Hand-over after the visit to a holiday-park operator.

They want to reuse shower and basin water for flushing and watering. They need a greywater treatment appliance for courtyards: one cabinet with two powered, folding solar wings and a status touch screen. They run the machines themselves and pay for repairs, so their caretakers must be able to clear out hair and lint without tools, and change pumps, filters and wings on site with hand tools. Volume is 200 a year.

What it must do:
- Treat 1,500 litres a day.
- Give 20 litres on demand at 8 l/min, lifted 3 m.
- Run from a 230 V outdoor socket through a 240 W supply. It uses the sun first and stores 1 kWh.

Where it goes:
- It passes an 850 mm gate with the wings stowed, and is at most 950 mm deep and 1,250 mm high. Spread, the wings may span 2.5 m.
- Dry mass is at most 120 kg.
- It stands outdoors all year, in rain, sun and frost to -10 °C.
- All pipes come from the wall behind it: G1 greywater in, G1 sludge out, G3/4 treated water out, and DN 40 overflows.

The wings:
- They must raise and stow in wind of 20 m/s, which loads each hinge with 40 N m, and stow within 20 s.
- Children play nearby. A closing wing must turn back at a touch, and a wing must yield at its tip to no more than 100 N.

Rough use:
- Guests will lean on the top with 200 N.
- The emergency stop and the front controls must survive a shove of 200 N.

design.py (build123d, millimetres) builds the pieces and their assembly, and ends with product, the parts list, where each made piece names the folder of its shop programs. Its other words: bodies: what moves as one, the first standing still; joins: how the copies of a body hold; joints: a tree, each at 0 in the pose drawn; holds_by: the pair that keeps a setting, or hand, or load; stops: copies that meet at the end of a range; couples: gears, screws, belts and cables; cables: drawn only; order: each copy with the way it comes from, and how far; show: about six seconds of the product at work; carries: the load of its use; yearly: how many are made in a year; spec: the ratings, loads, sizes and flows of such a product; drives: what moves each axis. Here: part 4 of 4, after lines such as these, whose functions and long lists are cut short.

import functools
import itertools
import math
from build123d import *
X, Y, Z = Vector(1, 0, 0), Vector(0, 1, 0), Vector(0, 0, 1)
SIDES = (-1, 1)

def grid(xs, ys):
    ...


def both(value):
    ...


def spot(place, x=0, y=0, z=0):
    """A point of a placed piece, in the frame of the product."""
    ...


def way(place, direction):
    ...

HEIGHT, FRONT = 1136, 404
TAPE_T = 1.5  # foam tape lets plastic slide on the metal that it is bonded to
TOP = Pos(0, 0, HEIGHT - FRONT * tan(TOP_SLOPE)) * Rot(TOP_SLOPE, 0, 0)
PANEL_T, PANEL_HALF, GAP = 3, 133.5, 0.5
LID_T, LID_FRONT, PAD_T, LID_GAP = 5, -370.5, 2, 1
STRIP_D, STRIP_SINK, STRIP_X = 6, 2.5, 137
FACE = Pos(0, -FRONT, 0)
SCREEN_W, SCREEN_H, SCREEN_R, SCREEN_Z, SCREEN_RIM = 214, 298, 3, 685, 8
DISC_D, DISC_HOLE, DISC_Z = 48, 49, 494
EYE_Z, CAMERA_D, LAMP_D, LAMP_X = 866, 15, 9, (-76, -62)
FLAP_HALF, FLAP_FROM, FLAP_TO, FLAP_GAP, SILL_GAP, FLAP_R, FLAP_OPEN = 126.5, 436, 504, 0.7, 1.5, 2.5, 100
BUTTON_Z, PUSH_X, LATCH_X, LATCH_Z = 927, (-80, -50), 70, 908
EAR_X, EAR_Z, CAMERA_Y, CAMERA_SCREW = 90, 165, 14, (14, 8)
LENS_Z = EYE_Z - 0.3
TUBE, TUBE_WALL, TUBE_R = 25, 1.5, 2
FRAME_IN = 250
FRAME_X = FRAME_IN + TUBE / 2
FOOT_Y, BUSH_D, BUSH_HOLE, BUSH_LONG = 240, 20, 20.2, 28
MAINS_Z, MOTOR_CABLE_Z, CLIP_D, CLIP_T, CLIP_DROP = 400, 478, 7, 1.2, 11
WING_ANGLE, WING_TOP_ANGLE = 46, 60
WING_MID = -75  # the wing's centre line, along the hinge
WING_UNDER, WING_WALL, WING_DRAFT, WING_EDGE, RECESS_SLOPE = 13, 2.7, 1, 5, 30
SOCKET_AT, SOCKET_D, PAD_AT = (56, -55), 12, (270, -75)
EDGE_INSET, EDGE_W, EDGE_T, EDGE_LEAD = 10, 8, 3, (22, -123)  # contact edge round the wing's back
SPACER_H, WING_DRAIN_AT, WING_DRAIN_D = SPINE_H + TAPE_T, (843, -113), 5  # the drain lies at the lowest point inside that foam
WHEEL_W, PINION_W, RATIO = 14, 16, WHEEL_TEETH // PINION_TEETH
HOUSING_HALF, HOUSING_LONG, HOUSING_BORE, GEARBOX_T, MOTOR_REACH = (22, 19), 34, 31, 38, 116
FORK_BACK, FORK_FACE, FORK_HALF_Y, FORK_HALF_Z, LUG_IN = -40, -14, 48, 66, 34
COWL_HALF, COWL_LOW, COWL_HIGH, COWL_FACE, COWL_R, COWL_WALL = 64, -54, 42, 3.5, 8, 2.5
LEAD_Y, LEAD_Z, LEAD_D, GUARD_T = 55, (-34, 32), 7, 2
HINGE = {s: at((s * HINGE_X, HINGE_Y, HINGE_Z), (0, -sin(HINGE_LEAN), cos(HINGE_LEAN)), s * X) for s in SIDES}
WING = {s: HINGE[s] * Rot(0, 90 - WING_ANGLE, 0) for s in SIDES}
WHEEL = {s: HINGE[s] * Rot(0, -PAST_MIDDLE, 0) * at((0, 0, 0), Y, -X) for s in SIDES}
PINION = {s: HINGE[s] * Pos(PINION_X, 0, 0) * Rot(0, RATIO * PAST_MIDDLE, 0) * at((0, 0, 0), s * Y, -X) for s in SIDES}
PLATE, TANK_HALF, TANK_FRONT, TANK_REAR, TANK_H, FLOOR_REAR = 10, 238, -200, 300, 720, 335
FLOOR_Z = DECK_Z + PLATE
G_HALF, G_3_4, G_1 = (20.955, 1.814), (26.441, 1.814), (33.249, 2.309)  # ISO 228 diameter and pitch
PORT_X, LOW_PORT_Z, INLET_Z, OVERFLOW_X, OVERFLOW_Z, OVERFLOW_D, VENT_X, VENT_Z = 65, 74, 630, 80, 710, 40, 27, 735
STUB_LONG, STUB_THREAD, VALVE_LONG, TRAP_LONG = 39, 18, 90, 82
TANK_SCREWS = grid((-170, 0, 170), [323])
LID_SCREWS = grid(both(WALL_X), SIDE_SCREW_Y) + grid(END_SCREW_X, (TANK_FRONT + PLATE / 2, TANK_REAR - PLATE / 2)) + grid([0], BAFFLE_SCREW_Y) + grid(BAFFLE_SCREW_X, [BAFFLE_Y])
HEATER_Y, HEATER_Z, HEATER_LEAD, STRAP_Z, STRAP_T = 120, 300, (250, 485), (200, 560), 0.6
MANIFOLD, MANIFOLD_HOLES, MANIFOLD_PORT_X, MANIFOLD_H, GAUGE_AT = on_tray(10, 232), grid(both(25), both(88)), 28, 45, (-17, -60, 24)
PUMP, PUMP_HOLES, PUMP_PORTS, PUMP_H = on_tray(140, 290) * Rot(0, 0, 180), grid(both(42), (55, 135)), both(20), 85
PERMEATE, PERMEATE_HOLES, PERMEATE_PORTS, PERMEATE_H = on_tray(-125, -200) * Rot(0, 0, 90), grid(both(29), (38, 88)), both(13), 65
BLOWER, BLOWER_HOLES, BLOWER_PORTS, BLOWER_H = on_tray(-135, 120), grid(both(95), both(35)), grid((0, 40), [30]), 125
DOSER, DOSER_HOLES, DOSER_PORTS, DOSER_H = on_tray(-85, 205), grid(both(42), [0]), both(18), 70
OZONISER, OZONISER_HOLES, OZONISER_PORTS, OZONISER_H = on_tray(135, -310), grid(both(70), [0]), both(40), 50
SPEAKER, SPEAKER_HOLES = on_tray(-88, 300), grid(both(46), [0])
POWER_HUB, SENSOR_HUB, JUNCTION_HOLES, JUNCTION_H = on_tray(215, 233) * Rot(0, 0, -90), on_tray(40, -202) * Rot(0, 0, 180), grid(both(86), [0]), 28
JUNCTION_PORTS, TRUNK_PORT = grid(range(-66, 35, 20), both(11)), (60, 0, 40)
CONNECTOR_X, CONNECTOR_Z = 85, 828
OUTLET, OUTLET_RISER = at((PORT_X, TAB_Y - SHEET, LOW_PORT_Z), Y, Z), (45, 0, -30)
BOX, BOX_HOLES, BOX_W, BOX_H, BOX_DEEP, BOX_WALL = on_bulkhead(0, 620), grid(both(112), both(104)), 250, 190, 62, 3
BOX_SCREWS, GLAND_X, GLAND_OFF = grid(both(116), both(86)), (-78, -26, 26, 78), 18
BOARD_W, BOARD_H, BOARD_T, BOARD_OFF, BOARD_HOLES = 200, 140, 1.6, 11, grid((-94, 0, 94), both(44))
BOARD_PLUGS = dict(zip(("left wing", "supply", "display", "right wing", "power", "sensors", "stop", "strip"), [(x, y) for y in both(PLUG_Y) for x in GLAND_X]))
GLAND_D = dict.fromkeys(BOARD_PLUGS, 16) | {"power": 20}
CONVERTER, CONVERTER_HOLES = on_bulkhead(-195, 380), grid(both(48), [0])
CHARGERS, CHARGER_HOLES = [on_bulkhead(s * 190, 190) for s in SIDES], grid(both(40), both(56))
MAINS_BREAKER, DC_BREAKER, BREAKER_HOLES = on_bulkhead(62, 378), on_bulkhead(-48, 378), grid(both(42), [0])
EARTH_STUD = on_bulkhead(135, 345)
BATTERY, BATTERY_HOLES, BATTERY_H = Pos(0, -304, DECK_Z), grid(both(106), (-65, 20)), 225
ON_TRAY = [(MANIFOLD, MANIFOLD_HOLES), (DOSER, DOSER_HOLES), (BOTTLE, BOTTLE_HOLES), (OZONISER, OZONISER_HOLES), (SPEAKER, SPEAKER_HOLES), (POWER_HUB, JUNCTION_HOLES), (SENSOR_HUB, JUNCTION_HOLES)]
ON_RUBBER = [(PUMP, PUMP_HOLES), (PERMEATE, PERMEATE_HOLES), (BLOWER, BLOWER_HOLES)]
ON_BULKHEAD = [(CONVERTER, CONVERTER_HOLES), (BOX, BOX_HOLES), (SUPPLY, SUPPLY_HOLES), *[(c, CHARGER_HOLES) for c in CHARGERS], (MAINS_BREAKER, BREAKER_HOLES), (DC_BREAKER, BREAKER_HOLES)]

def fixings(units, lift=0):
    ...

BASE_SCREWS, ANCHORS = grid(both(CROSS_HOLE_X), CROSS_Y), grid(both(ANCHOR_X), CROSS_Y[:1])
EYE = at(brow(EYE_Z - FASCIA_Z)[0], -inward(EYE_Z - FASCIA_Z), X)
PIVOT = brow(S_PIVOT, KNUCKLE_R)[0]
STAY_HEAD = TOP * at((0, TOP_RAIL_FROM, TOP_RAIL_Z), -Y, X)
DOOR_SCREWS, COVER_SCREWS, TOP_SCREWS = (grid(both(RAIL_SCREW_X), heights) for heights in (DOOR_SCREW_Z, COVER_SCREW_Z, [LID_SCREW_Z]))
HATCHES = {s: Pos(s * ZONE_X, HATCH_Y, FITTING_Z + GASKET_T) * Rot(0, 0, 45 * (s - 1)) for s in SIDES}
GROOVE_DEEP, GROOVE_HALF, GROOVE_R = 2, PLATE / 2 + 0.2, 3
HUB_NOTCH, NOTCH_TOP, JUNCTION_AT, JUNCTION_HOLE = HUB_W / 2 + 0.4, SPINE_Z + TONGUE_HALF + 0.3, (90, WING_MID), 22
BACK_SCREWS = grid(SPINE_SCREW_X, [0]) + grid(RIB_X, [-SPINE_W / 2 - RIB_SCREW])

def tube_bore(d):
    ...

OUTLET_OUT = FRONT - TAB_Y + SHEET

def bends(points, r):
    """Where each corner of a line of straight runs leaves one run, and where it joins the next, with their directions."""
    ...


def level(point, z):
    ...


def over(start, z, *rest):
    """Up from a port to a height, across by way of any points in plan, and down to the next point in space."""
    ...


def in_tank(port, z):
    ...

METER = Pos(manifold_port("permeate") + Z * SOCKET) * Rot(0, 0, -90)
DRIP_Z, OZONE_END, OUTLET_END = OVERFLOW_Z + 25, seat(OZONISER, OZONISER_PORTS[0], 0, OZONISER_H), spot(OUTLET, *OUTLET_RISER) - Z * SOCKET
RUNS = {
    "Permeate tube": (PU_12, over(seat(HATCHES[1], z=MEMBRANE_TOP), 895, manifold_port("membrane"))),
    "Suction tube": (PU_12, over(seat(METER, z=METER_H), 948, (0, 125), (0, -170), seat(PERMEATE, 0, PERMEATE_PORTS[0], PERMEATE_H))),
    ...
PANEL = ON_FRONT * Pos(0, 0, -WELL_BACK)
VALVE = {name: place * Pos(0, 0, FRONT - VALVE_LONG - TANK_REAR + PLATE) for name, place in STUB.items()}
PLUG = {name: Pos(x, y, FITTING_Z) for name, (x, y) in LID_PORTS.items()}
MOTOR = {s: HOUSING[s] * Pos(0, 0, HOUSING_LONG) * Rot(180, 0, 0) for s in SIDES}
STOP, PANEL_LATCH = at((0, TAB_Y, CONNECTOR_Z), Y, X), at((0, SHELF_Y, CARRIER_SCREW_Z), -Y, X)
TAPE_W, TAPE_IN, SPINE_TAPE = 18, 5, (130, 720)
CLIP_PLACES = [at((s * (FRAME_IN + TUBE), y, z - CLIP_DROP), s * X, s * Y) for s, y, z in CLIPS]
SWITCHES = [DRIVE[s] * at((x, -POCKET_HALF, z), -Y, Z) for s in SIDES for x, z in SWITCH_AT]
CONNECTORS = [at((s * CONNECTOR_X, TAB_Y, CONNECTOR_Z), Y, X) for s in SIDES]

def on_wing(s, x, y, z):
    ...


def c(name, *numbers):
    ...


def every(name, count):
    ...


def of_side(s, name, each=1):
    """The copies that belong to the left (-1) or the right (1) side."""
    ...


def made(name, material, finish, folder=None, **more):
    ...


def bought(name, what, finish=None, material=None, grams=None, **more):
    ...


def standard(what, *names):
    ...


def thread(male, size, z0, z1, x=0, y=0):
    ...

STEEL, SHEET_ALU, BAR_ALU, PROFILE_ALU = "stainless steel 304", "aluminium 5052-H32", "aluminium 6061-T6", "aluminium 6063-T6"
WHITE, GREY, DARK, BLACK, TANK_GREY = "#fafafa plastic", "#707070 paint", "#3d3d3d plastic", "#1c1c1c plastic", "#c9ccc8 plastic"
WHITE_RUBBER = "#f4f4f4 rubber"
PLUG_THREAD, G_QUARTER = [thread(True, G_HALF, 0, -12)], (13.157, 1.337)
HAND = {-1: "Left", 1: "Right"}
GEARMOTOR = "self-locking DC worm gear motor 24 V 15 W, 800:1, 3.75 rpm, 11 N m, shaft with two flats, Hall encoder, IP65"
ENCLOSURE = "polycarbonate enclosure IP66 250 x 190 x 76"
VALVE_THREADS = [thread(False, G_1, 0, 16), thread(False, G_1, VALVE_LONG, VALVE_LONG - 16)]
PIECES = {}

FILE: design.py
for entry in [
    *(made(n, STEEL, "stainless steel") for n in ("Base rail", "Cross rail", "Top cross rail", "Left front post", "Right front post", "Left rear post", "Right rear post", "Top rail", "Left hinge plate", "Right hinge plate")),
    made("Foot bush", STEEL, "stainless steel", threads=[thread(False, (12, 1.75), 0, BUSH_LONG)]),
    *(made(n, SHEET_ALU, "aluminium") for n in ("Floor pan", "Pump tray", "Bulkhead", "Shelf", "Lid hook", "Lid bracket", "Well stay")),
    *(made(n, "PP", TANK_GREY) for n in ("Tank floor", "Tank side", "Tank front", "Tank rear", "Long baffle", "Cross baffle", "Screen wall", "Tank lid", "Hatch", "Port stub", "Overflow pipe")), made("Drop pipe", "stainless steel 316", "stainless steel"),
    *(made(n, "foam", "black foam") for n in ("Tank gasket", "Hatch gasket", "Display gasket", "Lid seal", "Lid pad")),
    *(made(n, "foam", "#aab0b4 foam") for n in ("Side insulation", "Front insulation", "Rear insulation")),
    made("Plinth", "PP", "#383838 plastic"), made("Top lid", "ASA", DARK), made("Lower panel", "ASA", BLACK), made("Fascia", "ASA", GREY), made("Disc carrier", "ASA", BLACK),
    *(made(n, "ASA", WHITE) for n in ("Left shell", "Right shell", "Rear cover", "Service door", "Left wing tray", "Right wing tray", "Wing back", "Knuckle guard")),
    *(made(n, PROFILE_ALU, "aluminium") for n in ("Left front rail", "Right front rail", "Left rear rail", "Right rear rail", "Wing spine", "Wing rib", "Lid rib", "Lid seat")),
    made("Flap", "PA12", GREY), made("Button well", "ASA", "#505050 plastic"), made("Hinge cowl", "ASA", WHITE), made("Touch disc", BAR_ALU, GREY),
    made("Green light pipe", "acrylic", "#00f060 plastic", "light_pipe"), made("White light pipe", "acrylic", "#ffffff plastic", "light_pipe"),
    made("Hinge fork", BAR_ALU, "#fafafa paint"), made("Wing hub", BAR_ALU, "#fafafa paint"), made("Gear case", BAR_ALU, "aluminium"), made("Coupling housing", BAR_ALU, "aluminium"),
    *(made(n, "alloy steel 42CrMo4", "zinc steel") for n in ("Gear sector", "Pinion")), made("Hinge pin", "stainless steel 303", "stainless steel"),
    made("Controller board", "FR4", "green"),
    standard("TAPPING 3.5x13", "Plinth screw", "Pan screw"), standard("TAPPING 3.5x9.5", "Wing back screw"), standard("TAPPING 2.9x9.5", "Camera screw", "Display screw", "Board screw", "Well screw"),
    standard("TAPPING 4.2x9.5", "Clip screw", "Column screw", "Tray unit screw", "Bulkhead screw", "Bulkhead unit screw", "Shelf screw", "Battery screw", "Stay screw"),
    standard("TAPPING 4.2x13", "Tray screw"), standard("TAPPING 4.2x16", "Tank screw", "Pump screw", "Box lid screw"), standard("TAPPING 4.2x25", "Tank lid screw", "Hatch screw"),
    standard("CLINCH M4", "Rail nut", "Shelf nut", "Bracket nut"), standard("ISO10642 M4x12", "Rail screw", "Carrier screw"), standard("ISO7380 M4x10", "Cover screw"),
    standard("ISO7380 M4x45", "Lid screw"), standard("ISO4762 M4x80", "Motor screw"),
    standard("ISO4762 M4x12", "Cowl screw"), standard("ISO4762 M8x16", "Hinge bolt"), standard("ISO4762 M5x50", "Case screw"), standard("ISO4762 M5x12", "Tongue screw"),
    standard("ISO2338 4x16", "Flap pin"), standard("BEARING 6001", "Bearing inner ring", "Bearing outer ring"),
    standard("ISO4035 M8x1", "Limit switch nut"), standard("ISO4032 M5", "Earth nut"), standard("STUD M5x16", "Earth stud"),
    bought("Rail magnet", "MAGNET 12x3"), bought("Latch magnet", "MAGNET 12x3"), bought("Panel magnet", "MAGNET 8x2"), bought("Flap magnet", "MAGNET 8x2"), bought("Wing pad", "FOOT 20x6"), bought("Cable gland", "GLAND M16"), bought("Indicator lamp", "LED 5"),
    bought("Trunk gland", "cable gland M20 x 1.5 for 7 to 13", "black plastic", "PA6", 9, threads=[thread(True, (20, 1.5), 0, -8)]),
    bought("Door screw", "knurled thumb screw DIN 653 M4 x 10", "stainless steel", STEEL, 6, threads=[thread(True, (4, 0.7), 0, -10)]), bought("Tray shim", "slotted shim 20 x 20 x 2", "stainless steel", STEEL, 5),
    bought("Levelling foot", "levelling foot M12 x 43 with hexagon pad 36 and nylon locking patch", "stainless steel", STEEL, 65, threads=[thread(True, (12, 1.75), 3, 46)]),
    *(bought(n, f"panel nut M{d} x {pitch}", "nickel", "brass", grams, threads=[thread(False, (d, pitch), 0, high)]) for n, d, pitch, high, grams in (("Connector nut", 20, 1.5, 5, 8), ("Button nut", 16, 1, 4, 4), ("Switch nut", 22, 1, 4, 6), ("Stop nut", 22, 1, 4, 6), ("Socket nut", 12, 1, 3, 1.4), ("Latch nut", 10, 1, 3, 2))),
    bought("Cross pin", "coiled spring pin ISO 8750 5 x 22", "stainless steel", STEEL, 2.5), bought("Drive pin", "coiled spring pin ISO 8750 6 x 50", "stainless steel", STEEL, 8),
    bought("Sealing washer", "stainless washer with bonded EPDM seal 4.3 x 12", "stainless steel", STEEL, 1), bought("Cable clip", "nylon P-clip 7", "black plastic", "PA6", 1),
    *(bought(f"{n} slot grommet", "grommet strip for 2.5 sheet, cut to length", "black rubber", "rubber EPDM") for n in ("Front", "Rear")),
    bought("Needle valve", "needle valve with locking knob, stem and push-fit 6", "#dcdcdc plastic", "PBT-GF30", 12),
    bought("Earth washer", "serrated lock washer DIN 6798 A 5.3", "stainless steel", STEEL, 0.3),
    bought("Hinge bush", "flanged polymer plain bearing 16 x 18 x 12", "#55585a plastic", "acetal (POM)", 1),
    bought("V-ring", "V-ring seal V-16A", WHITE_RUBBER, "silicone", 1),
    bought("Tube grommet", "grommet 18 x 22 x 2.5", "black rubber", "rubber EPDM", 2),
    *(bought(f"{n} tape", f"acrylic foam bonding tape {wide} x {TAPE_T}, cut to length", "#8c8c8c foam", "foam") for n, wide in (("Front rail", TAPE_W), ("Rear rail", TAPE_W), ("Spine", 50), ("Rib", 12), ("Lid rib", 12))),
    bought("Window seal", "self-adhesive EPDM foam sealing tape 12 x 2, cut to length", "#f4f4f4 foam", "foam"), bought("Gutter", "self-adhesive EPDM channel 18 x 12, cut to length", "black rubber", "rubber EPDM"),
    bought("Louvre", "weather louvre 180 x 140 with insect mesh", WHITE, "ASA", 90), bought("Lid ejector", "spring ejector 12 x 55, stroke 25, 12 to 20 N", "stainless steel", STEEL, 20),
    *(bought(f"{n} contact edge", f"self-adhesive safety contact edge {size}, 10 N, 24 V, IP67, with 8k2 end resistor, cut to length", WHITE_RUBBER, "silicone") for n, size in (("Wing", "8 x 3"), ("Root", "15 x 3"))),
    bought("Rim spacer", f"polyurethane foam spacer strip {EDGE_W} x {SPACER_H}, 350 kg/m3, adhesive on both faces, cut to length", "#8c8c8c foam", "foam", 80),
    bought("Wing socket", "keyed panel socket, 4 poles, 60 V 4 A, IP67", WHITE, "PA6-GF30", 3, threads=[thread(True, (SOCKET_D, 1), 0, 10)]), bought("Wing plug", "keyed flat angle plug, 4 poles, 60 V 4 A, IP67", WHITE, "TPU", 3),
    bought("Slip coupling", "friction slip coupling 30 x 29, set to 12.5 N m", "steel", "steel", 120),
    bought("Wing gearmotor", GEARMOTOR, "zinc steel", "steel", 620),
    bought("Gearmotor shaft", GEARMOTOR, "steel", "steel", 22),
    bought("Limit switch", "inductive limit switch M8 x 1, 2 mm on all metals, NPN open collector, normally open, 24 V 0.2 W, IP67", "nickel", "brass", 15, threads=[thread(True, (8, 1), 0, 30)]),
    bought("Solar laminate", "ETFE solar laminate 36 V 45 W with junction box", "#303030 plastic", "glass fibre", 800),
    bought("Light strip", "polyurethane LED light strip 6 mm, green, 24 V 12 W, IP67", "#00f868 plastic", "TPU", 150),
    bought("Inlet strainer", "line strainer G1 with 1 mm basket, screw-off bowl, check valve and union nut", "#8a8f94 plastic", "PP", 420, threads=VALVE_THREADS),
    bought("Sludge valve", "motorised ball valve G1 with union nut, 24 V 5 W, two wires, shuts by its capacitor when the power drops", "#2f5fa8 plastic", "PVC", 420, threads=VALVE_THREADS),
    bought("Outlet fitting", "bulkhead elbow G3/4 x push-fit 16", "#dcdcdc plastic", "PP", 40, threads=[thread(True, G_1, 0, OUTLET_OUT), thread(False, G_3_4, OUTLET_OUT, OUTLET_OUT - 16)]),
    bought("Outlet nut", "back nut G1", "#dcdcdc plastic", "PP", 4, threads=[thread(False, G_1, 0, 6)]), bought("Overflow trap", "waterless trap and non-return valve DN 40, push-fit, opens at 2 mbar", "#f4f4f4 plastic", "PP", 60),
    bought("Diffuser", "EPDM disc air diffuser 130 with push-fit inlet", "#2a2a2a plastic", "PP", 200),
    bought("Biofilm carriers", "biofilm carriers K3, 18 litres, loose", "#f0ecdc plastic", "HDPE", 1730),
    bought("Membrane module", "PVDF hollow-fibre membrane module 4 m2, G1/2 riser", "#f4f1e6 plastic", "PVDF", 2300, threads=[thread(True, G_HALF, 0, 12)]),
    bought("Heating film", "self-adhesive carbon heating film 24 V 40 W with thermostat and thermal fuse", "black plastic", "PET", 60),
    bought("Strap", "polyester strap 16 x 0.6, cut to length", "#303030 plastic", "PET", flexible=True),
    *(bought(n, f"push-fit through connector G1/2 x {d}", "#dcdcdc plastic", "acetal (POM)", 14, threads=PLUG_THREAD) for n, d in (("Tube gland", 12), ("Supply gland", 16))),
    bought("Pipe union", "bulkhead union G1/2, push-fit 12 at both ends", "#dcdcdc plastic", "acetal (POM)", 20, threads=PLUG_THREAD),
    bought("Dosing gland", "push-fit through connector G1/2 x 6", "#dcdcdc plastic", "PP", 12, threads=PLUG_THREAD),
    bought("Level probe", "three-point float level switch G1/2, 24 V", "stainless steel", "stainless steel 316", 130, threads=PLUG_THREAD),
    bought("Temperature probe", "temperature probe NTC 10k G1/2", "stainless steel", "stainless steel 316", 70, threads=PLUG_THREAD),
    bought("Vent cartridge", "activated carbon vent filter and ozone destructor G3/4, 1 mbar at 30 l/min", "#404040 plastic", "PP", 70, threads=[thread(True, G_3_4, 0, -PLATE)]),
    bought("Valve manifold", "manifold of three solenoid valves 24 V 5 W, normally shut, push-fit 12 and 16", "#26282a plastic", "PP", 560, threads=[thread(False, G_QUARTER, GAUGE_AT[2], GAUGE_AT[2] - 10, *GAUGE_AT[:2])]),
    bought("Pressure sensor", "pressure sensor G1/4, -1 to 3 bar, 5 V", "stainless steel", "stainless steel 316", 45, threads=[thread(True, G_QUARTER, 0, -9)]),
    bought("Flow meter", "pulse flow meter 0.3 to 6 l/min, 5 V, push-fit 12", "#e8e8e8 plastic", "PP", 35),
    bought("Product pump", "diaphragm water pump 24 V 60 W, 9 l/min, 10 m, with pressure switch, on rubber mounts", "#202020 plastic", "PP", 1400),
    bought("Permeate pump", "diaphragm water pump 24 V 12 W, 1.5 l/min, 2 bar, on rubber mounts", "#202020 plastic", "PP", 480),
    bought("Ozone injector", "venturi injector for 1.5 l/min, stem and push-fit 12, suction port 6", "#303030 plastic", "PVDF", 30), bought("Ozone check valve", "check valve with FKM seat, stem and push-fit 6", "#f0f0e8 plastic", "PVDF", 8),
    bought("Air pump", "diaphragm air pump 24 V 20 W, 30 l/min, with check valves, on rubber mounts", "#8e949a paint", "aluminium", 1600),
    bought("Dosing pump", "peristaltic dosing pump 24 V 4 W", "#3c78c8 plastic", "PP", 130),
    bought("Disinfectant bottle", "reagent bottle 0.6 l with foot and suction cap", "#f2f2ea plastic", "HDPE", 90),
    bought("Ozone generator", "sealed ozone generator 24 V 12 W, 500 mg/h", "aluminium", "aluminium", 280),
    bought("Catalyst column", "ozone catalyst cartridge 70 x 500 with flanged head and dip tube", "#f4f4f4 plastic", "PP", 1100),
    bought("Speaker", "sealed loudspeaker 8 ohm 5 W", "black plastic", "ABS", 160),
    bought("Junction box", "junction box, 12 keyed M12 sockets of 4 A, trunk socket M23 with 19 poles of 8 A, 24 V, IP67", "#e0b020 plastic", "PA6-GF30", 240),
    bought("Mains inlet", "mains inlet M20 IP67, 3 poles, 250 V 10 A", "black plastic", "PA6-GF30 V0", 20, threads=[thread(True, (20, 1.5), 0, -11)]),
    bought("Feed pump socket", "panel socket M20 IP67, 2 poles, 24 V 5 A", "#2f5fa8 plastic", "PA6-GF30 V0", 20, threads=[thread(True, (20, 1.5), 0, -11)]),
    bought("Control box", ENCLOSURE, "#c8cacc plastic", "PC V0", 480,
           threads=[{"male": False, "d": GLAND_D[n], "pitch": 1.5, "from": [x, math.copysign(BOX_H / 2, y), GLAND_OFF], "to": [x, math.copysign(BOX_H / 2 - BOX_WALL, y), GLAND_OFF]} for n, (x, y) in BOARD_PLUGS.items()]),
    bought("Control box lid", "lid with gasket for the " + ENCLOSURE, "clear", "PC V0", 220),
    bought("Mains supply", "sealed power supply and charger 230 V to 26 V 240 W, IP67, fused", "aluminium", "aluminium", 1200),
    bought("Converter", "sealed buck-boost converter 18 to 36 V in, 24 V 15 A out, IP67", "aluminium", "aluminium", 520),
    bought("Solar charger", "sealed MPPT solar charger 75 V 5 A for 24 V, IP67", "#2a6cb8 plastic", "ABS V0", 300),
    bought("Mains breaker", "residual-current breaker 230 V 6 A 30 mA in an IP65 box", "#e4e4e4 plastic", "PC V0", 320),
    bought("Battery breaker", "DC breaker and isolator 20 A with bus bar in an IP65 box", "#e4e4e4 plastic", "PC V0", 320),
    bought("Battery", "LiFePO4 battery 25.6 V 40 Ah with protection board and thermistor", "#24303a plastic", "ABS V0", 8500),
    bought("Display", "open-frame 14 inch touch display computer with radio, 24 V 15 W", "#202020 plastic", "glass", 1500),
    bought("Camera", "USB board camera 5 V 1 W", "#14502a plastic", "FR4", 12), bought("Camera window", "tinted glass window 15 x 3", "#6c6c6c plastic", "glass", 1),
    bought("Piezo switch", "piezo touch switch M22, 24 V, IP68", "aluminium", "aluminium", 25, threads=[thread(True, (22, 1), 0, -20)]),
    bought("Wing button", "push button 16 mm, 24 V 2 A, IP67", "stainless steel", STEEL, 14, threads=[thread(True, (16, 1), 0, -14)]),
    bought("Stop button", "emergency stop button 22 mm, 24 V 3 A, IP67", "#d02018 plastic", "PA6", 35, threads=[thread(True, (22, 1), 0, -14)]),
    bought("Push latch", "magnetic push latch M10 x 1, 10 N, 2.5 to release", "#808080 plastic", "acetal (POM)", 6, threads=[thread(True, (10, 1), 0, -14)]),
    bought("Panel latch", "steel push latch M10 x 1, face 12, 15 N and 1.5 to release, throws 20", "zinc steel", "steel", 16, threads=[thread(True, (10, 1), 0, -14)]),
    *(bought(n, f"{what} tube {d} x {tube_bore(d)}, cut to length", "#3d8fe0 plastic" if "air" in n else "#f6f6f6 plastic", stuff, flexible=True) for n, ((d, _, what, stuff), *_) in RUNS.items()),
]:
    PIECES.update(entry)


def joined(how, one, others):
    return [[one, other, how] for other in others]


POSTS = {s: c(f"{HAND[s]} front post") + c(f"{HAND[s]} rear post") for s in SIDES}
TANK_WALLS = every("Tank side", 2) + every("Tank front", 2) + c("Tank rear") + c("Long baffle") + c("Cross baffle") + c("Screen wall")
GROMMETS = c("Front slot grommet") + every("Rear slot grommet", 2) + c("Tube grommet")
TUBE_ENDS = {
    "Permeate tube": ["Membrane module-1", "Valve manifold-1"], "Suction tube": ["Flow meter-1", "Permeate pump-1"], "Column tube": ["Permeate pump-1", "Ozone injector-1"],
    "Clean water tube": ["Catalyst column-1", "Tube gland-1"], "Supply tube": ["Supply gland-1", "Product pump-1"], "Delivery tube": ["Product pump-1", "Valve manifold-1"],
    "Outlet tube": ["Valve manifold-1", "Outlet fitting-1"], "Biofilm air tube": ["Air pump-1", "Pipe union-1"], "Scour air tube": ["Air pump-1", "Pipe union-2"],
    "Ozone tube": ["Ozone generator-1", "Ozone check valve-1"], "Bottle tube": ["Disinfectant bottle-1", "Dosing pump-1"], "Dosing tube": ["Dosing pump-1", "Dosing gland-1"],
}
# Welds are TIG on the frame and the spines, and hot gas on the tank. Long metal is bonded to plastic over foam tape, short metal with elastic polyurethane; films, foam, laminates and the light strip with thin tape.
# Nothing sticks to PP, so the heating films stick to the blankets, which the straps press onto the tank. Pipe threads are sealed with PTFE tape.
# The screws of hinges, drives and wings take threadlocker, and the gears run in grease.
JOINS = [
    *joined("weld", "Tank floor-1", TANK_WALLS), *joined("weld", "Long baffle-1", every("Tank front", 2) + c("Tank rear") + c("Cross baffle") + c("Screen wall")),
    *joined("weld", "Tank side-1", ["Tank front-1", "Screen wall-1"]), *joined("weld", "Tank side-2", ["Tank front-2", "Cross baffle-1"]),
    *joined("weld", "Tank rear-1", every("Tank side", 2) + every("Port stub", 2) + every("Overflow pipe", 2)),
    *(join for strap in every("Strap", 2) for join in joined("tie", strap, every("Side insulation", 2))), ["Biofilm carriers-1", "Tank floor-1", "rests"],
    *joined("press", "Floor pan-1", c("Rail nut", 1, 3, 5, 7)), *joined("press", "Pump tray-1", c("Rail nut", 2, 4, 6, 8)), *joined("press", "Shelf-1", every("Shelf nut", 2)), ["Earth stud-1", "Bulkhead-1", "press"],
    *joined("snap", "Pump tray-1", GROMMETS), ["Louvre-1", "Rear cover-1", "glue"],
    ["Flow meter-1", "Valve manifold-1", "press"], ["Needle valve-1", "Ozone generator-1", "press"], *joined("press", "Ozone injector-1", ["Catalyst column-1", "Ozone check valve-1"]),
    *(join for name, ends in TUBE_ENDS.items() for join in joined("press", f"{name}-1", ends)),
    *joined("glue", "Fascia-1", ["Button well-1", "Disc carrier-1"]), *joined("glue", "Button well-1", ["Camera window-1", *every("Indicator lamp", 2)]),
    *joined("glue", "Display gasket-1", ["Fascia-1", "Display-1"]), ["Touch disc-1", "Piezo switch-1", "glue"], ["Flap magnet-1", "Flap-1", "glue"], *joined("glue", "Flap-1", every("Flap pin", 2)),
    # A push on the lower panel's top lets its latch go, which throws it out by a finger's width
    *joined("glue", "Lower panel-1", every("Panel magnet", 2) + c("Latch magnet")), *([f"Panel magnet-{k}", f"Rail magnet-{k}", "magnet"] for k in (1, 2)), ["Latch magnet-1", "Panel latch-1", "magnet"],
    *joined("glue", "Top lid-1", every("Lid hook", 2) + every("Lid bracket", 2) + every("Lid rib tape", 2) + c("Lid seal")), *([f"Lid rib-{k}", f"Lid rib tape-{k}", "glue"] for k in (1, 2)), ["Lid pad-3", "Top cross rail-1", "glue"],
]
for s in SIDES:
    one = lambda name: of_side(s, name)[0]
    hand = HAND[s]
    JOINS += [
        *joined("weld", one("Base rail"), every("Cross rail", 4) + of_side(s, "Foot bush", 2) + POSTS[s]),
        *joined("weld", one("Top rail"), POSTS[s] + c("Top cross rail")), *joined("weld", f"{hand} hinge plate-1", POSTS[s]),
        [one("Heating film"), one("Side insulation"), "glue"], [one("Lid pad"), one("Top rail"), "glue"], [one("Bracket nut"), one("Lid bracket"), "press"],
        *joined("press", one("Drop pipe"), [one("Pipe union"), one("Diffuser")]), [one("Overflow trap"), one("Overflow pipe"), "press"],
        *joined("glue", f"{hand} shell-1", [one("Front rail tape"), one("Rear rail tape"), "Gutter-1"]), *joined("glue", f"{hand} front rail-1", [one("Front rail tape"), one("Rail magnet")]),
        *joined("glue", f"{hand} rear rail-1", [one("Rear rail tape"), one("Lid seat")]), [one("Lid ejector"), one("Lid seat"), "glue"],
        *joined("glue", one("Hinge cowl"), [one("Window seal"), one("Knuckle guard")]), [one("Root contact edge"), one("Knuckle guard"), "glue"],
        *joined("glue", "Light strip-1", [f"{hand} front rail-1", f"{hand} shell-1"]),
        *joined("press", one("Hinge fork"), of_side(s, "Hinge bush", 2)), *joined("press", one("Hinge pin"), of_side(s, "Cross pin") + of_side(s, "V-ring", 2)),
        *joined("press", one("Wing hub"), [one("Cross pin"), one("Drive pin")]), [one("Gear sector"), one("Drive pin"), "press"], *joined("press", one("Pinion"), of_side(s, "Bearing inner ring", 2)),
        *joined("weld", one("Wing spine"), of_side(s, "Wing rib", 2)), *joined("glue", f"{hand} wing tray-1", [one("Spine tape"), one("Solar laminate"), *of_side(s, "Rib tape", 2)]),
        [one("Spine tape"), one("Wing spine"), "glue"], *([tape, rib, "glue"] for tape, rib in zip(of_side(s, "Rib tape", 2), of_side(s, "Wing rib", 2))),
        *joined("glue", one("Wing back"), [one("Wing pad"), one("Wing contact edge")]), [one("Wing plug"), one("Wing socket"), "press"],
        *joined("glue", one("Rim spacer"), [f"{hand} wing tray-1", one("Wing back")]),
    ]


def wing_copies(s):
    each = {"Wing spine": 1, "Wing rib": 2, "Solar laminate": 1, "Wing back": 1, "Wing back screw": len(BACK_SCREWS), "Wing pad": 1, "Tongue screw": 2, "Spine tape": 1, "Rib tape": 2,
            "Rim spacer": 1, "Wing contact edge": 1, "Wing socket": 1, "Socket nut": 1, "Wing plug": 1, "Wing hub": 1, "Gear sector": 1, "Hinge pin": 1, "Cross pin": 1, "Drive pin": 1, "V-ring": 2}
    return [f"{HAND[s]} wing tray-1", *(copy for name, count in each.items() for copy in of_side(s, name, count))]


def pinion_copies(s):
    return of_side(s, "Pinion") + of_side(s, "Slip coupling") + of_side(s, "Gearmotor shaft") + of_side(s, "Bearing inner ring", 2)


# ---------------------------------------------------------------- Order of assembly
def put(copies, come=None, travel=40, **more):
    return {"put": copies, **({"from": come, "travel": travel} if come is not None else {}), **more}


def group(name, steps, come=None, travel=40, **more):
    return [{"group": name, "steps": steps}, put(["@" + name], come, travel, **more)]


def hinge_steps(s):
    side = lambda name, each=1: of_side(s, name, each)
    out, along, up, tip = way(HINGE[s], X), way(HINGE[s], Y), way(HINGE[s], Z), way(WING[s], X)
    hinge = [
        put(side("Hinge fork")), *(put([bush], -e * along, 16) for bush, e in zip(side("Hinge bush", 2), SIDES)),
        put(side("Gear sector"), -out, 80), put(side("Wing hub"), out, 40), put(side("Hinge pin"), along, 115), put(side("Cross pin"), -way(WHEEL[s], Y), 26), put(side("Drive pin"), along, 75),
        *(put([ring], e * along, 10) for ring, e in zip(side("V-ring", 2), SIDES)), put(side("Hinge cowl"), path=[out * 32, tip * 140]), put(side("Cowl screw", 2), out, 30),
        put(side("Knuckle guard"), up, 35), put(side("Root contact edge"), up, 25), put(side("Window seal"), in_place="wound"),
    ]
    rings = [[inner, outer] for inner, outer in zip(side("Bearing inner ring", 2), side("Bearing outer ring", 2))]
    rearward = s * along
    shaft = [put(side("Pinion")), put(rings[0], -rearward, 10), put(rings[1], rearward, 30)]
    drive = [put(side("Gear case")), *group(f"{HAND[s]} pinion shaft", shaft, rearward, 55), put(side("Coupling housing"), rearward, 25), put(side("Slip coupling"), rearward, 35),
             put(side("Wing gearmotor") + side("Gearmotor shaft"), rearward, 20), put(side("Motor screw", 4), rearward, 85), put(side("Limit switch", 2), -rearward, 20), put(side("Limit switch nut", 2), -rearward, 22)]
    return [*group(f"{HAND[s]} hinge", hinge, out, 30), put(side("Hinge bolt", 4), path=[-out * 100, Z * 400]), *group(f"{HAND[s]} wing drive", drive, -out, 70), put(side("Case screw", 4), path=[-out * 100, Z * 400])]


def shell_steps(s):
    hand = HAND[s]
    front = [put(c(f"{hand} front rail")), put(of_side(s, "Front rail tape"), -Y, 10), put(of_side(s, "Rail magnet"), Y, 10)]
    rear = [put(c(f"{hand} rear rail")), put(of_side(s, "Rear rail tape"), Y, 10), put(of_side(s, "Lid seat"), -Y, 10), put(of_side(s, "Lid ejector"), Z, 60)]
    shell = [put(c(f"{hand} shell")), *group(f"{hand} front seam", front, Y, 40), *group(f"{hand} rear seam", rear, -Y, 40)]
    screws = of_side(s, "Rail screw", 4)
    return [*group(f"{hand} shell", shell, s * X, 300), put(screws[:2], -Y, 15), put(screws[2:], Y, 15)]


def hatch_steps(s):
    """The right hatch goes in and comes out with the membrane and its diffuser; the left one is pushed onto the pipe that stands among the carriers."""
    side = lambda name: of_side(s, name)
    if s < 0:
        return group("Left hatch", [put(side("Hatch")), put(side("Pipe union"), Z, 30), put(c("Temperature probe"), Z, 260)], Z, 260)
    return group("Right hatch", [put(c("Membrane module")), put(side("Hatch"), Z), put(side("Pipe union"), Z, 30), put(side("Drop pipe"), -Z, 640), put(side("Diffuser"), -Z, 20)], Z, 740)


def wing_steps(s):
    side = lambda name, each=1: of_side(s, name, each)
    face, rearward = way(WING[s], Z), way(WING[s], s * Y)
    back = [put(side("Wing back")), put(side("Wing socket"), -face, 14), put(side("Socket nut"), face, 12), put(side("Wing pad") + side("Wing contact edge"), -face, 8)]
    wing = [put(side("Wing spine")), put(side("Wing rib", 2), -rearward, 20), put(side("Spine tape") + side("Rib tape", 2), face, 8), put(c(f"{HAND[s]} wing tray"), face, 30), put(side("Solar laminate"), face, 20),
            put(side("Rim spacer"), -face, 25), *group(f"{HAND[s]} wing back", back, -face, 20), put(side("Wing back screw", len(BACK_SCREWS)), -face, 12)]
    return [*group(f"{HAND[s]} wing", wing, way(WING[s], X), 100), put(side("Tongue screw", 2), rearward, 70), put(side("Wing plug"), -face, 10)]


# Each seam round the clean chamber is welded through an open side, within 250 of the welder; the plates that close the tank are welded from outside.
TANK_STEPS = [
    put(c("Tank floor")), put(c("Long baffle"), Z),
    *(put([name], path=[Z * 2 * GROOVE_DEEP, out * 40]) for name, out in (("Cross baffle-1", X), ("Screen wall-1", -X), ("Tank side-2", X), ("Tank rear-1", Y), ("Tank side-1", -X), ("Tank front-1", -Y), ("Tank front-2", -Y))),
    put(every("Port stub", 2) + every("Overflow pipe", 2), Y, 20), put(every("Front insulation", 2), -Y), put(c("Rear insulation"), Y, 120),
    *(step for s in SIDES for step in group(f"{HAND[s]} blanket", [put(of_side(s, "Side insulation")), put(of_side(s, "Heating film"), -s * X)], s * X)),
    put(every("Strap", 2), in_place="tied"), put(every("Vent cartridge", 2), Y, 20), put(c("Inlet strainer") + c("Sludge valve") + every("Overflow trap", 2), Y, 25),
    *group("aerator", [put(c("Diffuser")), put(c("Drop pipe"), Z, 20)], Z, 740), put(c("Biofilm carriers"), Z, 740),  # the carriers are poured in
    put(c("Tank gasket"), Z), put(c("Tank lid"), Z), put(every("Tank lid screw", len(LID_SCREWS)), Z, 30),
    put(c("Tube gland") + c("Supply gland") + c("Dosing gland"), Z, 20), put(every("Level probe", 2), Z, 630), put(every("Hatch gasket", 2), Z), *hatch_steps(-1), *hatch_steps(1),
    put(every("Sealing washer", 8), Z, 5), put(every("Hatch screw", 8), Z, 30),
]
TRAY_STEPS = [
    put(c("Pump tray")), put(GROMMETS, Z, 8), put(c("Rail nut", 2, 6), Y, 5), put(c("Rail nut", 4, 8), -Y, 5), put(c("Feed pump socket") + c("Mains inlet") + c("Stop button"), Y, 45), put(every("Connector nut", 2) + c("Stop nut"), -Y, 38),
    put([f"{n}-1" for n in ("Valve manifold", "Product pump", "Permeate pump", "Air pump", "Dosing pump", "Disinfectant bottle", "Ozone generator", "Speaker")] + every("Junction box", 2), Z),
    put(every("Tray unit screw", len(fixings(ON_TRAY))), Z, 15), put(every("Pump screw", len(fixings(ON_RUBBER))), Z, 20), put(c("Pressure sensor") + c("Flow meter"), Z, 20),
]
BULKHEAD_STEPS = [
    put(c("Bulkhead")), put(c("Earth stud"), Y, 20), put(c("Earth washer"), -Y, 20), put(c("Earth nut"), -Y, 20),
    put([f"{n}-1" for n in ("Converter", "Control box", "Mains supply", "Mains breaker", "Battery breaker")] + every("Solar charger", 2), -Y), put(every("Bulkhead unit screw", len(fixings(ON_BULKHEAD))), -Y, 15),
    put(c("Controller board"), -Y, 70), put(every("Board screw", len(BOARD_HOLES)), -Y, 12), put(c("Cable gland", 1, 2, 3, 4), -Z, 12), put(c("Cable gland", 5, 6, 7) + c("Trunk gland"), Z, 12),
    put(c("Control box lid"), -Y), put(every("Box lid screw", 4), -Y, 30),
    *group("shelf", [put(c("Shelf")), put(every("Shelf nut", 2), Y, 5), put(c("Panel latch"), -Y, 35), put(c("Latch nut", 2), Y, 32)], -Y, 100), put(every("Shelf screw", 2), -Y, 15),
]
WELL_STEPS = [
    put(c("Button well")), put(every("Wing button", 2) + c("Push latch"), -Y, 70), put(every("Button nut", 2) + c("Latch nut"), Y, 30),
    put(c("Green light pipe") + c("White light pipe"), way(EYE, Z), 8), put(every("Indicator lamp", 2), Y, 12), put(c("Camera"), Y, 15), put(every("Camera screw", 2), Y, 10),
    *group("flap", [put(c("Flap")), put(c("Flap pin", 1), -X, 15), put(c("Flap pin", 2), X, 15), put(c("Flap magnet"), Y, 5)], -Y, 30),
]
FASCIA_STEPS = [
    *WELL_STEPS, put(c("Fascia"), -Y, 40), put(c("Camera window"), way(EYE, Z), 8),
    *group("disc", [put(c("Disc carrier")), put(c("Piezo switch"), -Y, 25), put(c("Switch nut"), Y, 18), put(c("Touch disc"), -Y, 8)], Y, 15),
    put(c("Display gasket"), Y, 30), put(c("Display"), path=[Y * 12, X * 300]), put(every("Display screw", 4), Y, 10),
]
LID_STEPS = [put(c("Top lid")), put(every("Lid hook", 2) + every("Lid bracket", 2) + every("Lid rib tape", 2), -way(TOP, Z), 20), put(every("Lid rib", 2), -way(TOP, Z), 20),
             put(every("Bracket nut", 2), -Y, 5), put(c("Lid seal"), -way(TOP, Y), 5)]
ORDER = [
    put(c("Base rail", 1)), put(every("Cross rail", 4), X), put(c("Base rail", 2), X), put(every("Foot bush", 4), Z), put(POSTS[-1] + POSTS[1], Z),
    put(c("Left hinge plate"), -X), put(c("Right hinge plate"), X), put(every("Top rail", 2), Z), put(c("Top cross rail"), way(TOP, Z)),
    put(c("Plinth"), -Z, 60), put(every("Plinth screw", len(BASE_SCREWS)), -Z, 16), put(every("Levelling foot", 4), -Z, 50),
    *group("floor pan", [put(c("Floor pan")), put(c("Rail nut", 1, 5), Y, 5), put(c("Rail nut", 3, 7), -Y, 5)], path=[Z * 30, Y * 850]), put(every("Pan screw", len(BASE_SCREWS)), path=[Z * 60, Y * 700]),
    *hinge_steps(-1), *hinge_steps(1),
    *group("tank", TANK_STEPS, Z, 1100), put(every("Tank screw", len(TANK_SCREWS)), Z, 20), put(c("Outlet fitting"), path=[-Y * 12, Z * 60]), put(c("Outlet nut"), Y, 12),
    *group("pump tray", TRAY_STEPS, path=[Z * 60, Y * 850]), put(every("Tray shim", 4), Z, 25), put(c("Tray screw", 1, 2), -X, 35), put(c("Tray screw", 3, 4), X, 35), put(c("Needle valve"), Z, 20),
    *group("bulkhead", BULKHEAD_STEPS, path=[-Y * 8, X * 620]), put(every("Bulkhead screw", 6), -Y, 12),
    put(c("Catalyst column"), Z, 520), put(every("Column screw", 2), Z, 15), put(c("Ozone injector"), Z, 20), put(c("Ozone check valve"), X, 20),
    *(put(c(name), in_place="threaded") for name in RUNS), put(c("Battery"), path=[Z * 45, -Y * 220]), put(every("Battery screw", 4), path=[Z * 30, -Y * 200]),
    *(put(c(name, k), way(place, Z), 12) for k, place in enumerate(CLIP_PLACES, 1) for name in ("Cable clip", "Clip screw")), put(every("Well stay", 2), -Y), put(every("Stay screw", 2), way(STAY_HEAD, Z), 12),
    *shell_steps(-1), *shell_steps(1), *group("fascia", FASCIA_STEPS, -Y, 100), put(every("Carrier screw", 2), -Y, 20), *(put(of_side(s, "Well screw"), path=[Y * 12, s * X * 35, Z * 250]) for s in SIDES),
    put(every("Lid pad", 3), way(TOP, Z), 10), *group("rear cover", [put(c("Rear cover")), put(c("Louvre"), Y, 20)], Y), put(every("Cover screw", len(COVER_SCREWS)), Y, 14),
    put(c("Service door"), Y), put(every("Door screw", len(DOOR_SCREWS)), Y, 14), put(c("Gutter"), in_place="threaded"), put(c("Light strip"), in_place="threaded"),  # both are pressed in length by length
    *group("lid", LID_STEPS, turn={"at": spot(TOP, 0, LID_FRONT), "axis": X, "angle": 7}, path=[way(TOP, Y) * 16, way(TOP, Z) * 60]), put(every("Lid screw", 2), Y, 50),  # with these two out, the ejectors lift its rear by 25
    *group("lower panel", [put(c("Lower panel")), put(every("Panel magnet", 2) + c("Latch magnet"), Y, 5)], -Y, 20), *wing_steps(-1), *wing_steps(1),
]

WINGS = {s: f"{HAND[s].lower()} wing" for s in SIDES}
PINIONS = {s: f"{HAND[s].lower()} pinion" for s in SIDES}


# ---------------------------------------------------------------- Cables
def laid(d, points, body="cabinet"):
    """Points and directions along straight runs, with each corner bent to 3.2 diameters."""
    return [[body, *mark] for mark in bends([Vector(p) for p in points], 3.2 * d)]


def cable(d, *points, finish="black rubber"):
    return {"d": d, "finish": finish, "through": laid(d, points)}


def arch(d, start, z, *rest):
    return cable(d, *over(start, z, *rest))


def hub(place, k):
    return spot(place, *JUNCTION_PORTS[k], JUNCTION_H)


def from_board(name, z):
    """From a plug of the controller board, straight out through its gland to a height."""
    x, y = BOARD_PLUGS[name]
    plug = spot(BOX, x, y, GLAND_OFF)
    return plug, level(plug, z)


def to_motor(s):
    end, down = spot(MOTOR[s], MOTOR_REACH, 0, -GEARBOX_T / 2), way(MOTOR[s], X)
    z = MOTOR_CABLE_Z
    around = [(-140, -232, z), (-DUCT_X, -232, z)] if s < 0 else [(150, -266, z), (DUCT_X, -266, z)]
    return cable(6, *from_board(WINGS[s], z), *around, (s * DUCT_X, 100, z), end + down * 25, end)


def from_hinge(d, socket, z, side, *points):
    """From the sensor hub to a side of the tray, and beside the hatch's window to a hinge."""
    lane = math.copysign(side, points[0].X)
    return cable(d, socket, level(socket, z), (lane, -160, z), (lane, points[0].Y, z), *points)


def to_limit_switch(place, k, z, side):
    return from_hinge(3, hub(SENSOR_HUB, k), z, side, spot(place, z=48), spot(place, z=34))


def to_heater(s, k, z, *by):
    y, height = HEATER_LEAD
    return arch(4, hub(POWER_HUB, k), z, *by, (s * FRAME_X, y, height), (s * (TANK_HALF + 0.5), y, height))


def to_display(d, start, *points):
    last = Vector(points[-1])
    return cable(d, start, *points[:-1], (last.X, DISPLAY_GAP_Y, last.Z), (last.X, DISPLAY_GAP_Y, SCREEN_Z + 80))


def at_cowl(s, x, z, aside=0):
    return spot(HINGE[s], x, s * (aside - LEAD_Y), z)


def from_plug(s, aside, *rest):
    """It is laid before the shell goes on, and ends in the wing's plug. It slides in the cowl, and its slack hangs behind the shell."""
    plug = [WINGS[s], on_wing(s, SOCKET_AT[0] - 12, SOCKET_AT[1] + aside, WING_UNDER - 4).position, -way(WING[s], X)]
    return {"d": 2, "finish": WHITE_RUBBER, "through": [plug, *laid(3, [at_cowl(s, x, LEAD_Z[0], aside) for x in (COWL_FACE, FORK_FACE - 13)] + list(rest))]}


def inside_wing(s, *points):
    return {"d": 2, "finish": WHITE_RUBBER, "through": laid(2, [on_wing(s, *p).position for p in points], WINGS[s])}

def wing_leads(s, k):
    """Two from the panel to its charger, and a pair that runs through both contact edges to the sensor hub."""
    (x, y), high, leads = SOCKET_AT, WING_UNDER + 8, []
    for aside in both(2.1):
        charger, knee, low = spot(CHARGERS[s > 0], 0, -46, 18 - aside), 220 - 2 * aside, 110 - 2 * aside
        leads += [inside_wing(s, (JUNCTION_AT[0] - 9, WING_MID + aside, high + 4), (x + 5, y + aside, high)),
                  from_plug(s, aside, level(at_cowl(s, FORK_FACE - 13, LEAD_Z[0], aside), knee), (s * 285, charger.Y, low), level(charger, low), charger)]
    on_edge, behind, above = COWL_FACE + GUARD_T, *(at_cowl(s, FORK_FACE - 13, z) for z in (LEAD_Z[1] + 1.1, FORK_HALF_Z + 10))
    return [*leads, inside_wing(s, (*EDGE_LEAD, WING_UNDER), (*EDGE_LEAD, high + 1), (x, y - SOCKET_D / 2, high + 1)),
            from_plug(s, 0, *(at_cowl(s, depth, LEAD_Z[1] - 1.1) for depth in (FORK_FACE - 13, on_edge))),
            from_hinge(2, hub(SENSOR_HUB, k), 880, 220, Vector(s * 220, above.Y, 940), level(above, 940), above, behind, at_cowl(s, on_edge, LEAD_Z[1] + 1.1))]


DUCT_X, DISPLAY_GAP_Y, SLOT_Y, REAR_WAY = FRAME_IN + TUBE + CLIP_T + CLIP_D / 2, -370.5, -260, (125, 345)
BREAKER_SIDE, BREAKER_LOW, SUPPLY_LOW = 93, 330, 454
# Rails
#   230 V, 1.1 A: mains inlet, 6 A 30 mA breaker, mains supply. The earth ends on its own stud in the bulkhead.
#   Battery bus, 24 to 28.4 V, 20 A breaker: battery (25.6 V, 40 Ah), two solar chargers (45 W each, to 28.4 V), mains supply (26 V, 9.2 A).
#     The mains holds the battery only at a third of its charge, so the sun is used first and has room. The battery covers peaks.
#   24 V, 15 A: the converter, which feeds the board through a 15 A fuse. All loads at once draw 14 A.
#   24 V drives: the same behind relay K1, whose coil runs through the stop button. It feeds both wing bridges, the pumps, valves, heaters and ozone.
#   5 V, 1 A: the board's step-down converter, for the microcontroller, and over a 0.5 A fuse for encoders and sensors.
# Loads and inputs; every feed that leaves the board has a fuse of its own
#   Wing motors, 0.9 A rated, 1.8 A peak, and their Hall encoders: one DRV8871 (limited to 1.9 A) and two inputs each; six-core cables.
#   Power trunk, 18 x 0.5 mm2, to the M23 socket of the rear junction box; one MOSFET for each load:
#     product pump 2.5 A (fuse 4 A); feed pump 2 A (3 A); heating films 3.3 A (5 A); air pump 0.9 A, permeate pump and ozone generator 0.5 A each (3 A);
#     three solenoids, sludge valve and dosing pump, 0.2 A each (1.5 A); and the loudspeaker's pair. The ozone is on only while the flow meter counts.
#   Sensor trunk, 18 x 0.25 mm2, to the M23 socket of the front junction box (0.5 A): limit switches, contact edges, level probes, temperature, pressure and flow.
#   Light strip 0.5 A (1 A): MOSFET; its own lead. Stop button (0.5 A): K1's coil; its own lead.
#   Display computer 0.6 A (1.5 A) with the serial link: its own lead. It serves the camera, indicators, wing buttons and touch disc.
CABLES = [
    cable(7, spot(CONNECTORS[1], z=-24), (CONNECTOR_X, REAR_WAY[1], CONNECTOR_Z), (*REAR_WAY, 810), (*REAR_WAY, MAINS_Z),
          (255, 322, MAINS_Z), (DUCT_X, 250, MAINS_Z), (DUCT_X, -268, MAINS_Z), (BREAKER_SIDE, -268, MAINS_Z), finish="#e07818 rubber"),
    cable(7, (BREAKER_SIDE, -235, 375), (190, -235, 375), (190, -235, SUPPLY_LOW), finish="#e07818 rubber"),
    cable(3, (BREAKER_SIDE, -226, EARTH_STUD.position.Z), (EARTH_STUD.position.X - 2.5, -226, EARTH_STUD.position.Z), finish="#58a828 rubber"),
    cable(7, (215, -250, SUPPLY_LOW), (215, -250, 300), (-48, -250, 300), (-48, -250, BREAKER_LOW)),
    *(cable(5, top, level(top, 285), (x, top.Y, 285), (x, top.Y, BREAKER_LOW)) for top, x in ((spot(CHARGERS[0], 20, 46, 18), -68), (spot(CHARGERS[1], -20, 46, 18), -28))),
    *(arch(6, spot(BATTERY, s * 65, -45, BATTERY_H + 10), 300, (x, -272, BREAKER_LOW)) | {"finish": colour} for s, x, colour in ((-1, -68, "black rubber"), (1, -28, "#c02018 rubber"))),
    cable(8, spot(DC_BREAKER, -31, 22, 25), spot(CONVERTER, 38, 20, 25)), cable(8, *from_board("supply", 460), level(spot(CONVERTER, 15, 0, GLAND_OFF), 460), spot(CONVERTER, 15, 50, GLAND_OFF)),
    *wing_leads(-1, 11), *wing_leads(1, 1), *(to_motor(s) for s in SIDES),
    cable(6, *from_board("display", 470), (GLAND_X[2], -365, 470), (GLAND_X[2], -365, SCREEN_Z - 90)),
    cable(12, *from_board("power", 902), (228, -235.5, 902), (228, 100, 902), level(spot(POWER_HUB, *TRUNK_PORT), 902), spot(POWER_HUB, *TRUNK_PORT)),
    cable(8, *from_board("sensors", 760), (-26, SLOT_Y, 800), (-26, SLOT_Y, 876), level(spot(SENSOR_HUB, *TRUNK_PORT), 876), spot(SENSOR_HUB, *TRUNK_PORT)),
    cable(4, *from_board("stop", 893), (12, -150, 893), (14, 322, 893), (0, 340, CONNECTOR_Z), spot(STOP, z=-38)),
    cable(4, *from_board("strip", 752), (42, SLOT_Y, 785), (42, SLOT_Y, 820), (42, -340, 820), (140, -340, 820), (140, STRIP_SINK + STRIP_D / 2 - 0.7 - FRONT, 820)),
    arch(5, hub(POWER_HUB, 8), 890, spot(PUMP, 0, 120, 70.5)), arch(4, hub(POWER_HUB, 6), 962, spot(BLOWER, -50, 30, 109)), arch(5, hub(POWER_HUB, 4), 954, spot(MANIFOLD, -17, 20, 66)),
    arch(4, hub(POWER_HUB, 2), 946, spot(DOSER, 0, 45, 42)), arch(3, hub(POWER_HUB, 3), 1000, spot(SPEAKER, 0, 0, 150)),
    arch(4, hub(POWER_HUB, 11), 884, (232, 130), (232, -280), spot(OZONISER, 0, 28, 32)), arch(4, hub(POWER_HUB, 10), 914, (227, 80), (227, -170), (-90, -160), spot(PERMEATE, 0, 60, 49.5)),
    cable(5, *over(hub(POWER_HUB, 1), 1018, (-60, 335, 850)), (-CONNECTOR_X, 345, CONNECTOR_Z), spot(CONNECTORS[0], z=-24)),
    arch(4, hub(POWER_HUB, 0), 1008, (-REAR_WAY[0], REAR_WAY[1] + 8, 240), (-PORT_X, 363, 200), spot(VALVE["sludge"], 72, 0, 49)),
    to_heater(-1, 5, 1026, (-190, 290)), to_heater(1, 7, 855),
    arch(4, hub(SENSOR_HUB, 0), 848, spot(PLUG["level B"], z=18)), arch(4, hub(SENSOR_HUB, 10), 846, spot(HATCHES[-1], z=PLATE + 18)), arch(4, hub(SENSOR_HUB, 2), 856, (222, -150), (222, 60), spot(PLUG["level C"], z=18)),
    arch(4, hub(SENSOR_HUB, 9), 884, (-7, -150), spot(MANIFOLD, *GAUGE_AT) + Z * 42), arch(4, hub(SENSOR_HUB, 6), 902, (3, -150), (3, 150), spot(METER, 0, -17, 32)),
    *(to_limit_switch(place, k, z, side) for place, k, z, side in zip(SWITCHES, (8, 7, 3, 5), (866, 872, 872, 866), (232, 226, 226, 238))),
    to_display(3, spot(FACE, 0, CAMERA_Y + 7, LENS_Z), (0, 0, LENS_Z)),
    *(to_display(1.5, p, p) for p in (spot(FACE, x + lead, CAMERA_Y + 6, LENS_Z) for x, lead in grid(LAMP_X, SIDES))),
    *(to_display(3, spot(PANEL, x, BUTTON_Z, -26), (x, -321, BUTTON_Z), (x, -321, 880), (x + 10, 0, 880)) for x in PUSH_X),
    cable(3, (0, PANEL_T + 20 - FRONT, DISC_Z), (0, -365, DISC_Z), (0, -365, SCREEN_Z - 90)),
]
FOLDED, RAISED = -WING_ANGLE, WING_TOP_ANGLE - WING_ANGLE

product = {
    "name": "Greywater treatment robot with solar wings",
    "yearly": 200,
    "pieces": PIECES,
    "bodies": {"cabinet": c("Plinth"), **{WINGS[s]: wing_copies(s) for s in SIDES}, **{PINIONS[s]: pinion_copies(s) for s in SIDES}, "flap": c("Flap") + every("Flap pin", 2) + c("Flap magnet")},
    "joins": JOINS,
    "joints": [
        *({"name": WINGS[s], "type": "hinge", "on": "cabinet", "moves": WINGS[s], "at": spot(HINGE[s]), "axis": way(HINGE[s], -Y), "range": [FOLDED, RAISED]} for s in SIDES),
        *({"name": PINIONS[s], "type": "hinge", "on": "cabinet", "moves": PINIONS[s], "at": spot(PINION[s]), "axis": way(HINGE[s], Y)} for s in SIDES),
        # Shut, the push latch's magnet holds it, and a push of 4 degrees inward lets it go; open, a hand holds it. The latch's plunger is drawn at rest
        {"name": "flap", "type": "hinge", "on": "cabinet", "moves": "flap", "at": spot(FACE, *PIVOT), "axis": [-1, 0, 0], "range": [0, FLAP_OPEN], "holds_by": "hand"},
    ],
    "stops": [{"joint": "flap", "at": FLAP_OPEN, "between": ["Flap-1", "Fascia-1"]}],
    "couples": [{"follows": PINIONS[s], "drive": WINGS[s], "ratio": RATIO, "between": of_side(s, "Pinion") + of_side(s, "Gear sector")} for s in SIDES],
    "drives": [{"joint": WINGS[s], "by": of_side(s, "Wing gearmotor") + of_side(s, "Gearmotor shaft"), "rated": 52, "peak": 59, "speed": 4.5} for s in SIDES],
    "cables": CABLES,
    "order": ORDER,
    "show": [
        {"move": {WINGS[s]: FOLDED for s in SIDES}, "seconds": 1.6}, {"move": {"flap": 90}, "seconds": 0.7}, {"light": True, "seconds": 0.5}, {"move": {"flap": 0}, "seconds": 0.6},
        {"move": {WINGS[s]: RAISED for s in SIDES}, "seconds": 2}, {"move": {WINGS[s]: 0 for s in SIDES}, "seconds": 0.7},
    ],
    "carries": [{"on": ["Tank floor-1"], "newtons": 1400}],
    "spec": {
        "size": [None, 2 * FRONT, HEIGHT], "grams": 91000, "volts": 230, "watts": 240, "hot": {film: 45 for film in every("Heating film", 2)},
        "mates": [["Inlet strainer-1", "G1"], ["Sludge valve-1", "G1"], ["Outlet fitting-1", "G3/4"]],
        "loads": [{"joint": WINGS[s], "newton_metres": 40} for s in SIDES]  # wind of 20 m/s
        + [{"on": "Stop button-1", "newtons": 200, "way": -Y}],
        "flows": [{"of": "water", "bar": 0.07, "in": spot(VALVE["inlet"], z=VALVE_LONG - 5), "out": in_tank("clean in", DRIP_Z + 5), "bore": tube_bore(12)},
                  {"of": "water", "bar": 1, "in": in_tank("clean out", FLOOR_Z + 25), "out": spot(OUTLET, z=OUTLET_OUT - 5), "bore": tube_bore(16)}],
    },
}
